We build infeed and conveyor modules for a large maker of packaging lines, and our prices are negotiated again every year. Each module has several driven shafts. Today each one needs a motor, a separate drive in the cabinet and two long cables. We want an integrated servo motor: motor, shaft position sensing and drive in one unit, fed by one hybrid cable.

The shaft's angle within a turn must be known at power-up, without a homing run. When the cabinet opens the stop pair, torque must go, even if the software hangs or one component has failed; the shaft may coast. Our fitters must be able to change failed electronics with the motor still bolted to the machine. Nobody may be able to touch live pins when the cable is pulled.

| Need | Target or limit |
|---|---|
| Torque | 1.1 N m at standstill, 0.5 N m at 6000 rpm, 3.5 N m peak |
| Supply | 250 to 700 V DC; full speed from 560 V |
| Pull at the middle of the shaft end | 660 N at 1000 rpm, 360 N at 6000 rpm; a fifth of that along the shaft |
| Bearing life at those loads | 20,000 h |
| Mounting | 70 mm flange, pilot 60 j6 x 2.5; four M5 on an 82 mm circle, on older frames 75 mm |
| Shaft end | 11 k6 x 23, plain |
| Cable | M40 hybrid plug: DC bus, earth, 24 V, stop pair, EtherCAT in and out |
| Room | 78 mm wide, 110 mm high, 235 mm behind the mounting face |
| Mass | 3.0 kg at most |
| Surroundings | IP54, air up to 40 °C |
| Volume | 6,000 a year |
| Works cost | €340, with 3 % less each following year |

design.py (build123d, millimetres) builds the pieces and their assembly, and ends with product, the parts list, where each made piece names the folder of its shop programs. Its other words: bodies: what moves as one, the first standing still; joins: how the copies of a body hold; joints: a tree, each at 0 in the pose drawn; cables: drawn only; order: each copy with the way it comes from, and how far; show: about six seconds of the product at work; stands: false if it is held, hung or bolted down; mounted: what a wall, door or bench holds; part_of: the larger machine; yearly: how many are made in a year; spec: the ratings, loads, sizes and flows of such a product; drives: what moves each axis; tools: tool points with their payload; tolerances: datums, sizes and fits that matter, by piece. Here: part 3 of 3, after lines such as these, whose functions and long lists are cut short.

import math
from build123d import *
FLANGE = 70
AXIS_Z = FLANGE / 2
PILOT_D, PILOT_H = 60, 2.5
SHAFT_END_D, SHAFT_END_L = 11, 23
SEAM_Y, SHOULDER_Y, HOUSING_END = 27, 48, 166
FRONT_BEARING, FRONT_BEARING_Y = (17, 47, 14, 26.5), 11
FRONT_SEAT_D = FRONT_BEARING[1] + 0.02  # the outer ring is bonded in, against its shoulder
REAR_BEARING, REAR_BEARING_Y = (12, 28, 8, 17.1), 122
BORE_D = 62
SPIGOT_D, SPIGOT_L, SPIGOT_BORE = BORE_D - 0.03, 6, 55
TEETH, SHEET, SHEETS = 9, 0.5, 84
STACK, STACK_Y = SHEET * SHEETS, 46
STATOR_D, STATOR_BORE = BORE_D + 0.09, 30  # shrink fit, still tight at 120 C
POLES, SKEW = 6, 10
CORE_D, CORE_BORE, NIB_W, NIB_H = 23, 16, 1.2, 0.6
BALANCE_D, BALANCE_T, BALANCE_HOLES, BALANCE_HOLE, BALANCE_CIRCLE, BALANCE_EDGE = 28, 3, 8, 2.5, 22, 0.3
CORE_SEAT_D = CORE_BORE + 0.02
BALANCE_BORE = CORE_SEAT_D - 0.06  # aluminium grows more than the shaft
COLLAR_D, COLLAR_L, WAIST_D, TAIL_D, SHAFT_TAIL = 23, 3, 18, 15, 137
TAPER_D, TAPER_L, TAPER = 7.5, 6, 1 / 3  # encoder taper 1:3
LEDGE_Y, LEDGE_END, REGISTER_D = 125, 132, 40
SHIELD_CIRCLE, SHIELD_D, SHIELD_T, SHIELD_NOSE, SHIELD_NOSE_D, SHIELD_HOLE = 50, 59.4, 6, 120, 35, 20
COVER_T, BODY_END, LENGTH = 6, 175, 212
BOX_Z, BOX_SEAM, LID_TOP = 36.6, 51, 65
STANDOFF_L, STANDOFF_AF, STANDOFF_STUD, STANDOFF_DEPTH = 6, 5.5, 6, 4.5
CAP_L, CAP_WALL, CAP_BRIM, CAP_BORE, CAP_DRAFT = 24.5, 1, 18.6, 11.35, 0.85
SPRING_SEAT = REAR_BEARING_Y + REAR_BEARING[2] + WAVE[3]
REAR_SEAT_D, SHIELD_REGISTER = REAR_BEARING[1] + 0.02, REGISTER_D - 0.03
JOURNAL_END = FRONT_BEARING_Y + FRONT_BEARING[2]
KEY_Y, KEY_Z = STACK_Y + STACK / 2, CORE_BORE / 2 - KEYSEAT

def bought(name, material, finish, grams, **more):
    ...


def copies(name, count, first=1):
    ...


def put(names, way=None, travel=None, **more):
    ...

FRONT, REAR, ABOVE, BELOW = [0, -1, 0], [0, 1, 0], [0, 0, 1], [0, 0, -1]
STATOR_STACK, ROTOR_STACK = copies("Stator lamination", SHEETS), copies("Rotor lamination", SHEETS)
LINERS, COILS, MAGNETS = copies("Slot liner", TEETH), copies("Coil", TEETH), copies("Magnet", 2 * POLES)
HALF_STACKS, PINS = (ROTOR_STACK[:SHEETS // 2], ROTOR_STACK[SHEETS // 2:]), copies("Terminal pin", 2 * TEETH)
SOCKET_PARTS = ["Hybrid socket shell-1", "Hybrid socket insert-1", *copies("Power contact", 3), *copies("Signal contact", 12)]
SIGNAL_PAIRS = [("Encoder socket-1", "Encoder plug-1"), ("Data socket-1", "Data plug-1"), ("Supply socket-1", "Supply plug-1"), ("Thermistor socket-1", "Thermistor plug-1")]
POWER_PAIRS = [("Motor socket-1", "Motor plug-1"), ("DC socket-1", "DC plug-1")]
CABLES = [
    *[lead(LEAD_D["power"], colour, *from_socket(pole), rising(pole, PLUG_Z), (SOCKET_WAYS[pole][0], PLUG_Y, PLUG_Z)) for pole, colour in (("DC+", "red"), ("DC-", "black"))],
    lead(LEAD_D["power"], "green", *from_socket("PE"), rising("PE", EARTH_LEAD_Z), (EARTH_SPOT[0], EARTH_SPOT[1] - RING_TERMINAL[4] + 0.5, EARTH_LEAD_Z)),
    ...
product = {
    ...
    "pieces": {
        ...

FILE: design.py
        "Gate supply converter": bought("isolated DC-DC converter, 12 V to 15 V, 1.5 W, reinforced for 1000 V, SSOP-36 wide", "epoxy", "black plastic", 0.8),
        "Bus controller": bought("EtherCAT slave controller LAN9252, two ports, 105 C grade, QFN-64", "epoxy", "black plastic", 0.2),
        "Board header": bought("board-to-board header, 10 ways, 2 mm grid, 6 mm stack", "PBT-GF30", "black plastic", 0.3),
        "Board socket": bought("board-to-board socket, 10 ways, 2 mm grid, 6 mm stack", "PBT-GF30", "black plastic", 0.3),
        "Motor socket": bought("board socket MC 1,5/5-G-3,81 with 3 poles at 7.62 mm, 8 A, keyed", "PA6 V0", "#3f9a55 plastic", 1.2),
        "Motor plug": bought("screw plug MC 1,5/5-ST-3,81 with 3 poles at 7.62 mm, 8 A, keyed", "PA6 V0", "#3f9a55 plastic", 3),
        "DC socket": bought("board socket MC 1,5/3-G-3,81 with 2 poles at 7.62 mm, 8 A, keyed", "PA6 V0", "#3f9a55 plastic", 0.8),
        "DC plug": bought("screw plug MC 1,5/3-ST-3,81 with 2 poles at 7.62 mm, 8 A, keyed", "PA6 V0", "#3f9a55 plastic", 1.9),
        "Encoder socket": bought("board socket JST GH, 9 ways, side entry", "PA6 V0", "#efe8d2 plastic", 0.3),
        "Encoder plug": bought("crimp plug JST GH, 9 ways", "PA6 V0", "white plastic", 0.2),
        "Data socket": bought("board socket JST GH, 8 ways, side entry", "PA6 V0", "#efe8d2 plastic", 0.3),
        "Data plug": bought("crimp plug JST GH, 8 ways", "PA6 V0", "white plastic", 0.2),
        "Supply socket": bought("board socket JST GH, 4 ways, side entry", "PA6 V0", "#efe8d2 plastic", 0.2),
        "Supply plug": bought("crimp plug JST GH, 4 ways", "PA6 V0", "white plastic", 0.1),
        "Thermistor socket": bought("board socket JST GH, 2 ways, side entry", "PA6 V0", "#efe8d2 plastic", 0.1),
        "Thermistor plug": bought("crimp plug JST GH, 2 ways", "PA6 V0", "white plastic", 0.1),
        "Earth terminal": bought("crimp ring terminal M4, bare, 0.5-1.5 mm2", "copper, tinned", "tin", 0.6),
        "Earth screw": {"bought": "ISO4762 M4x8"},
        "Earth stud": {"bought": "ROD M4x20", "finish": "zinc steel"},
        "Earth washer": {"bought": "ISO7089 M4", "finish": "zinc steel"},
        "Earth nut": {"bought": "ISO4032 M4", "finish": "zinc steel"},
        "Lock washer": bought("spring lock washer M4, DIN 127 B, 4.1 x 7.6 x 0.9", "zinc steel", "zinc steel", 0.2),
        "Flange screw": {"bought": "ISO4762 M4x30", "finish": "zinc steel"},
        "Shield screw, thread lock": {"bought": "ISO4762 M4x12"},
        "Box screw, thread lock": {"bought": "ISO7380 M4x12"},
        "Cover screw, thread lock": {"bought": "ISO4762 M3x12", "finish": "zinc steel"},
        "Socket screw, thread lock": {"bought": "ISO4762 M3x8", "finish": "zinc steel"},
        "Encoder screw, thread lock": {"bought": "ISO4762 M3x30"},
        "Arm screw, thread lock": {"bought": "ISO4762 M3x6"},
        "Module screw, thread lock": {"bought": "ISO4762 M3x8"},
        "Board screw, thread lock": {"bought": "ISO4762 M3x5"},
        "Lid screw": {"bought": "ISO10642 M4x18", "finish": "zinc steel"},
        "Standoff, thread lock": bought("brass board spacer M3, 6 long, stud 6, thread 4.5 deep", "brass", "brass", 1.4, threads=[
            {"male": True, "d": 3, "pitch": 0.5, "from": [0, 0, 0], "to": [0, 0, -STANDOFF_STUD]},
            {"male": False, "d": 3, "pitch": 0.5, "from": [0, 0, STANDOFF_L], "to": [0, 0, STANDOFF_L - STANDOFF_DEPTH]}]),
        "Dowel": {"bought": "ISO2338 3x8"},
        "Stator pin": {"bought": "ISO2338 3x6"},
    },
    "bodies": {
        "frame": ["Motor housing-1"],
        "rotor": ["Shaft-1", "Core key-1", *ROTOR_STACK, *MAGNETS, "Magnet band-1", *copies("Balance ring", 2), "Shaft cap-1", "Shaft circlip-1",
                  "Front bearing inner ring-1", "Rear bearing inner ring-1", "Encoder shaft-1", "Encoder screw, thread lock-1"],
    },
    "joins": [
        *[[a, b, "glue"] for stack in (STATOR_STACK, *HALF_STACKS) for a, b in zip(stack, stack[1:])],  # bonding varnish
        *[[sheet, "Motor housing-1", "press"] for sheet in STATOR_STACK],  # the bonded stack is shrunk into the heated housing
        *[[liner, coil, "glue"] for liner, coil in zip(LINERS, COILS)],  # impregnating resin
        ["Insulator ring-1", STATOR_STACK[0], "glue"],
        ["Insulator ring-2", STATOR_STACK[-1], "glue"],
        *[[coil, "Insulator ring-1", "tie"] for coil in COILS],  # wound tight round its tooth and both rings
        *[[pin, "Insulator ring-2", "glue"] for pin in PINS],
        *[[pin, COILS[k // 2], "solder"] for k, pin in enumerate(PINS)],
        *[[pin, "Connection ring-1", "solder"] for pin in PINS],
        ["Terminal tape-1", "Connection ring-1", "glue"],
        ["Winding thermistor-1", "Coil-1", "glue"],
        *[[piece, "Shaft-1", "press"] for piece in ("Core key-1", *ROTOR_STACK, *copies("Balance ring", 2), "Front bearing inner ring-1", "Rear bearing inner ring-1")],
        ["Shaft cap-1", "Shaft-1", "clamp"],  # pushed on: its own sprung wall grips the shaft
        *[[magnet, f"Balance ring-{1 + k // POLES}", "glue"] for k, magnet in enumerate(MAGNETS)],  # and on every sheet under it, which takes the torque
        *[["Magnet band-1", magnet, "glue"] for magnet in MAGNETS],
        *[[dowel, "Motor housing-1", "press"] for dowel in (*copies("Dowel", 4), "Stator pin-1")],
        ["Front bearing outer ring-1", "Front flange-1", "glue"],  # retaining compound: the ring neither creeps nor knocks between shoulder and circlip
        *[[seal, "Front bearing outer ring-1", "press"] for seal in copies("Front bearing seal", 2)],
        ["Creep ring-1", "Rear bearing outer ring-1", "press"],  # squeezed by a sixth: it stops the ring turning, and lets it slide
        *[[part, "Hybrid socket insert-1", "press"] for part in SOCKET_PARTS if part != "Hybrid socket insert-1"],  # latched, as the socket is sold
        ["Light guide-1", "Lid-1", "glue"],
        ["Rating label-1", "Motor housing-1", "glue"],
        ["Warning sign-1", "Lid-1", "glue"],
        ["Insulating sheet-1", "Drive box-1", "glue"],
        ["Thermal pad-1", "Drive box-1", "glue"],
        ["Gap pad-1", "Lid-1", "glue"],
        ["Barrier mat-1", "Control board-1", "glue"],
        ["Motor grommet-1", "Motor housing-1", "press"],
        ["Socket grommet-1", "Drive box-1", "snap"],
        *[[part, "Power board-1", "solder"] for part in ("Power module-1", "Gate supply converter-1", "Board header-1", "Motor socket-1", "DC socket-1")],
        *[[part, "Control board-1", "solder"] for part in ("Bus controller-1", "Board socket-1", *[socket for socket, _ in SIGNAL_PAIRS])],
        *[[plug, socket, "press"] for socket, plug in SIGNAL_PAIRS + POWER_PAIRS],  # pushed home, and held by contact springs and a latch
    ],
    "joints": [{"name": "shaft", "type": "hinge", "on": "frame", "moves": "rotor", "at": [0, 0, AXIS_Z], "axis": [0, -1, 0]}],
    "drives": [{"joint": "shaft", "by": ["Coil-1", "Magnet band-1"], "rated": 1.1, "peak": 3.5, "speed": 36000, "brake": False}],
    "tools": [{"on": "Shaft-1", "at": [0, -SHAFT_END_L / 2, AXIS_Z], "payload_kg": 36.7}],
    "cables": CABLES,
    # Between these steps the stator is impregnated, the rotor magnetised and balanced, the drive tested, the leads laid and the encoder zeroed
    "order": [
        put("Motor housing-1"),
        put("Dowel-1", FRONT, 15), put("Dowel-2", REAR, 15), put([*copies("Dowel", 2, 3), "Stator pin-1"], ABOVE, 15),
        {"group": "stator", "steps": [
            put(STATOR_STACK[0]), *[put(sheet, REAR, 5) for sheet in STATOR_STACK[1:]],
            put("Insulator ring-1", FRONT, 15), put("Insulator ring-2", REAR, 15), put(LINERS, FRONT, 60), put(PINS, REAR, 15),
            put(COILS, in_place="wound"), put("Winding thermistor-1", REAR, 15), put("Connection ring-1", REAR, 15), put("Terminal tape-1", in_place="wound")]},
        put("@stator", FRONT, 85),
        {"group": "drive end", "steps": [
            put("Front flange-1"),
            {"group": "front bearing", "steps": [
                put(["Front bearing outer ring-1", "Front bearing inner ring-1"]), put("Front bearing seal-1", FRONT, 5), put("Front bearing seal-2", REAR, 5)]},
            put("@front bearing", FRONT, 35), put("Bore circlip-1", FRONT, 25), put("Spigot O-ring-1", REAR, 15),
            {"group": "rotor", "steps": [
                put("Shaft-1"), put("Balance ring-1", REAR, 105), put("Core key-1", ABOVE, 10),
                *[{"group": f"half-stack {k + 1}", "steps": [put(stack[0]), *[put(sheet, REAR, 5) for sheet in stack[1:]]]} for k, stack in enumerate(HALF_STACKS)],
                put("@half-stack 1", REAR, 100), put(MAGNETS[:POLES], REAR, 100), put("@half-stack 2", REAR, 80), put(MAGNETS[POLES:], REAR, 80),
                put("Balance ring-2", REAR, 70), put("Magnet band-1", in_place="wound"),
                put(["Rear bearing inner ring-1", "Rear bearing outer ring-1"], REAR, 25)]},
            put("@rotor", REAR, 65), put("Shaft circlip-1", FRONT, 40)]},
        put("@drive end", FRONT, 120),
        put(copies("Flange screw", 4), FRONT, 40),
        {"group": "shield", "steps": [put("Bearing shield-1"), put("Wave spring-1", FRONT, 20), put("Creep ring-1", FRONT, 15)]},
        put("@shield", REAR, 55),
        put(copies("Shield screw, thread lock", 4), REAR, 50),
        put(["Encoder body-1", "Encoder shaft-1"], REAR, 45),
        put("Encoder screw, thread lock-1", REAR, 50),
        put(copies("Arm screw, thread lock", 2), REAR, 45),
        put("Motor grommet-1", ABOVE, 20),
        put("Base gasket-1", ABOVE, 20),
        {"group": "drive", "steps": [  # the module is screwed to its seat and the board to its posts before the module's pins are soldered
            put("Drive box-1"), put("Insulating sheet-1", ABOVE, 20), put("Thermal pad-1", ABOVE, 20),
            put("Power module-1", ABOVE, 20), put(copies("Module screw, thread lock", 2), ABOVE, 25),
            {"group": "power stage", "steps": [put("Power board-1"), put(["Gate supply converter-1", "Board header-1", "Motor socket-1", "DC socket-1"], ABOVE, 10)]},
            put("@power stage", ABOVE, 20), put(copies("Standoff, thread lock", 4), ABOVE, 20),
            {"group": "controller", "steps": [
                put("Control board-1"), put("Board socket-1", BELOW, 10), put(["Bus controller-1", *[socket for socket, _ in SIGNAL_PAIRS]], ABOVE, 10),
                put("Barrier mat-1", BELOW, 10)]},
            put("@controller", ABOVE, 15), put(copies("Board screw, thread lock", 4), ABOVE, 15)]},
        put("@drive", ABOVE, 20),
        put(copies("Box screw, thread lock", 4), ABOVE, 40),
        {"group": "cover", "steps": [
            put("Rear cover-1"), put("Spigot O-ring-2", FRONT, 15),
            {"group": "socket", "steps": [put(SOCKET_PARTS), put("Socket O-ring-1", FRONT, 10)]},
            put("@socket", REAR, 15), put(copies("Socket screw, thread lock", 4), REAR, 50)]},
        put("@cover", REAR, 20),
        put(copies("Cover screw, thread lock", 4), REAR, 55),
        put("Socket grommet-1", ABOVE, 25),
        put("Earth terminal-1", ABOVE, 15), put("Lock washer-2", ABOVE, 15), put("Earth screw-1", ABOVE, 20),
        put([plug for _, plug in POWER_PAIRS], path=[[0, 6.8, 0], [0, 0, 15]]),
        put([plug for _, plug in SIGNAL_PAIRS], path=[[0, 4, 0], [0, 0, 10]]),
        put("Lid gasket-1", ABOVE, 20),
        {"group": "lid", "steps": [put("Lid-1"), put(["Light guide-1", "Gap pad-1"], BELOW, 20)]},
        put("@lid", ABOVE, 20),
        put(copies("Lid screw", 4), ABOVE, 30),
        put("Earth stud-1", ABOVE, 45), put("Earth washer-1", ABOVE, 35), put("Earth nut-1", ABOVE, 35),
        put("Earth washer-2", ABOVE, 35), put("Lock washer-1", ABOVE, 35), put("Earth nut-2", ABOVE, 35),
        put("Rating label-1", [-1, 0, 0], 10),
        put("Warning sign-1", ABOVE, 10),
        put("Shaft cap-1", FRONT, 30),
    ],
    "show": [{"move": {"shaft": 90}, "seconds": 0.8}, {"move": {"shaft": 180}, "seconds": 0.8}, {"move": {"shaft": -180}, "seconds": 1.4},
             {"move": {"shaft": 1080}, "seconds": 2, "steady": True}, {"move": {"shaft": 0}, "seconds": 1.5}],

    "tolerances": {
        "Motor housing": {"datums": [[FLANGE / 2 - 2, SEAM_Y, 0], [BORE_D / 2, STACK_Y + STACK / 2, 0]], "features": [
            {"at": [BORE_D / 2, STACK_Y + STACK / 2, 0], "size": "H7", "ra": 1.6},
            {"at": [REGISTER_D / 2, LEDGE_END - 2, 0], "size": "H7", "position": 0.03, "ra": 1.6},
            {"at": [BORE_D / 2, HOUSING_END - 3, 0], "size": "H7", "ra": 1.6},
            {"at": [REGISTER_D / 2 + 1, LEDGE_END, 0], "place": 0.1}]},
        "Bearing shield": {"datums": [[SHIELD_D / 2 - 1, LEDGE_END, 0], [SHIELD_REGISTER / 2, LEDGE_END - 2, 0]], "features": [
            {"at": [SHIELD_REGISTER / 2, LEDGE_END - 2, 0], "size": [0, 0.02], "ra": 1.6},  # near 40 g6
            {"at": [REAR_SEAT_D / 2, REAR_BEARING_Y + 1, 0], "size": [-0.013, 0.008], "position": 0.02, "ra": 0.8},  # 28 G7
            {"at": [REAR_SEAT_D / 2 - 1, SPRING_SEAT, 0], "place": 0.05}]},
        "Rear cover": {"features": [{"at": [SPIGOT_D / 2, HOUSING_END - 1, 0], "size": [-0.01, 0.02], "ra": 1.6}]},  # 62 g7
        "Stator lamination": {"features": [{"at": [STATOR_D / 2, 0, SHEET / 2], "size": [0, 0.019]}]},
        "Rotor lamination": {"features": [{"at": [CORE_BORE / 2, 0, SHEET / 2], "size": "H6"}]},
        "Balance ring": {"features": [{"at": [BALANCE_BORE / 2, 0, BALANCE_T / 2], "size": "H7"}]},
        "Front flange": {"datums": [[FLANGE / 2 - 2, 0, 0], [FRONT_SEAT_D / 2, JOURNAL_END - 1, 0]], "features": [
            {"at": [0, -1, 0], "d": PILOT_D, "size": [-0.007, 0.012], "ra": 1.6},  # j6
            {"at": [FRONT_SEAT_D / 2, JOURNAL_END - 1, 0], "size": [-0.011, 0.014], "ra": 0.8},  # 47 G7
            {"at": [SPIGOT_D / 2, SEAM_Y + 1, 0], "size": [0, 0.02], "position": 0.03, "ra": 1.6},  # 62 g6
            {"at": [FRONT_SEAT_D / 2 - 1, JOURNAL_END, 0], "place": 0.05},
            {"at": [FLANGE / 2 - 2, SEAM_Y, 0], "place": 0.05}]},
        "Shaft": {"general": "ISO 2768-mK", "datums": [[FRONT_BEARING[0] / 2, JOURNAL_END - 2, 0], [COLLAR_D / 2 - 1, JOURNAL_END, 0]], "features": [
            {"at": [SHAFT_END_D / 2, -SHAFT_END_L / 2, 0], "size": [0, 0.012], "position": 0.02, "ra": 0.4},  # k6, which starts at +0.001
            {"at": [FRONT_BEARING[0] / 2, JOURNAL_END - 2, 0], "size": [0, 0.009], "ra": 0.4},  # k5, likewise
            {"at": [REAR_BEARING[0] / 2, REAR_BEARING_Y + 2, 0], "size": [0, 0.009], "position": 0.02, "ra": 0.4},  # k5, likewise
            {"at": [CORE_SEAT_D / 2, KEY_Y, 0], "size": [-0.002, 0.006], "position": 0.02, "ra": 0.8},  # 16 p5
            {"at": [TAIL_D / 2 - 0.5, REAR_BEARING_Y, 0], "place": 0.1},
            {"at": [TAPER_D / 2 + 1, SHAFT_TAIL, 0], "place": 0.1}]},
    },
    "stands": False,
    "mounted": ["Front flange-1"],
    "part_of": "packaging machine",
    "spec": {  # watts are those at the shaft; the bus gives about 350
        "size": [FLANGE, LENGTH + CAP_L, AXIS_Z + LID_TOP], "grams": 2750, "volts": 700, "watts": 310, "ip": 54, "rpm": 6000,
        "mates": [["Front flange-1", "PCD 82"]],
        "loads": [{"on": "Shaft-1", "newtons": 660, "way": [0, 0, -1], "at": [0, -SHAFT_END_L / 2, AXIS_Z]},
                  {"on": "Shaft-1", "newtons": 132, "way": [0, 1, 0], "at": [0, -SHAFT_END_L, AXIS_Z]}, {"joint": "shaft", "newton_metres": 3.5}],
    },
}
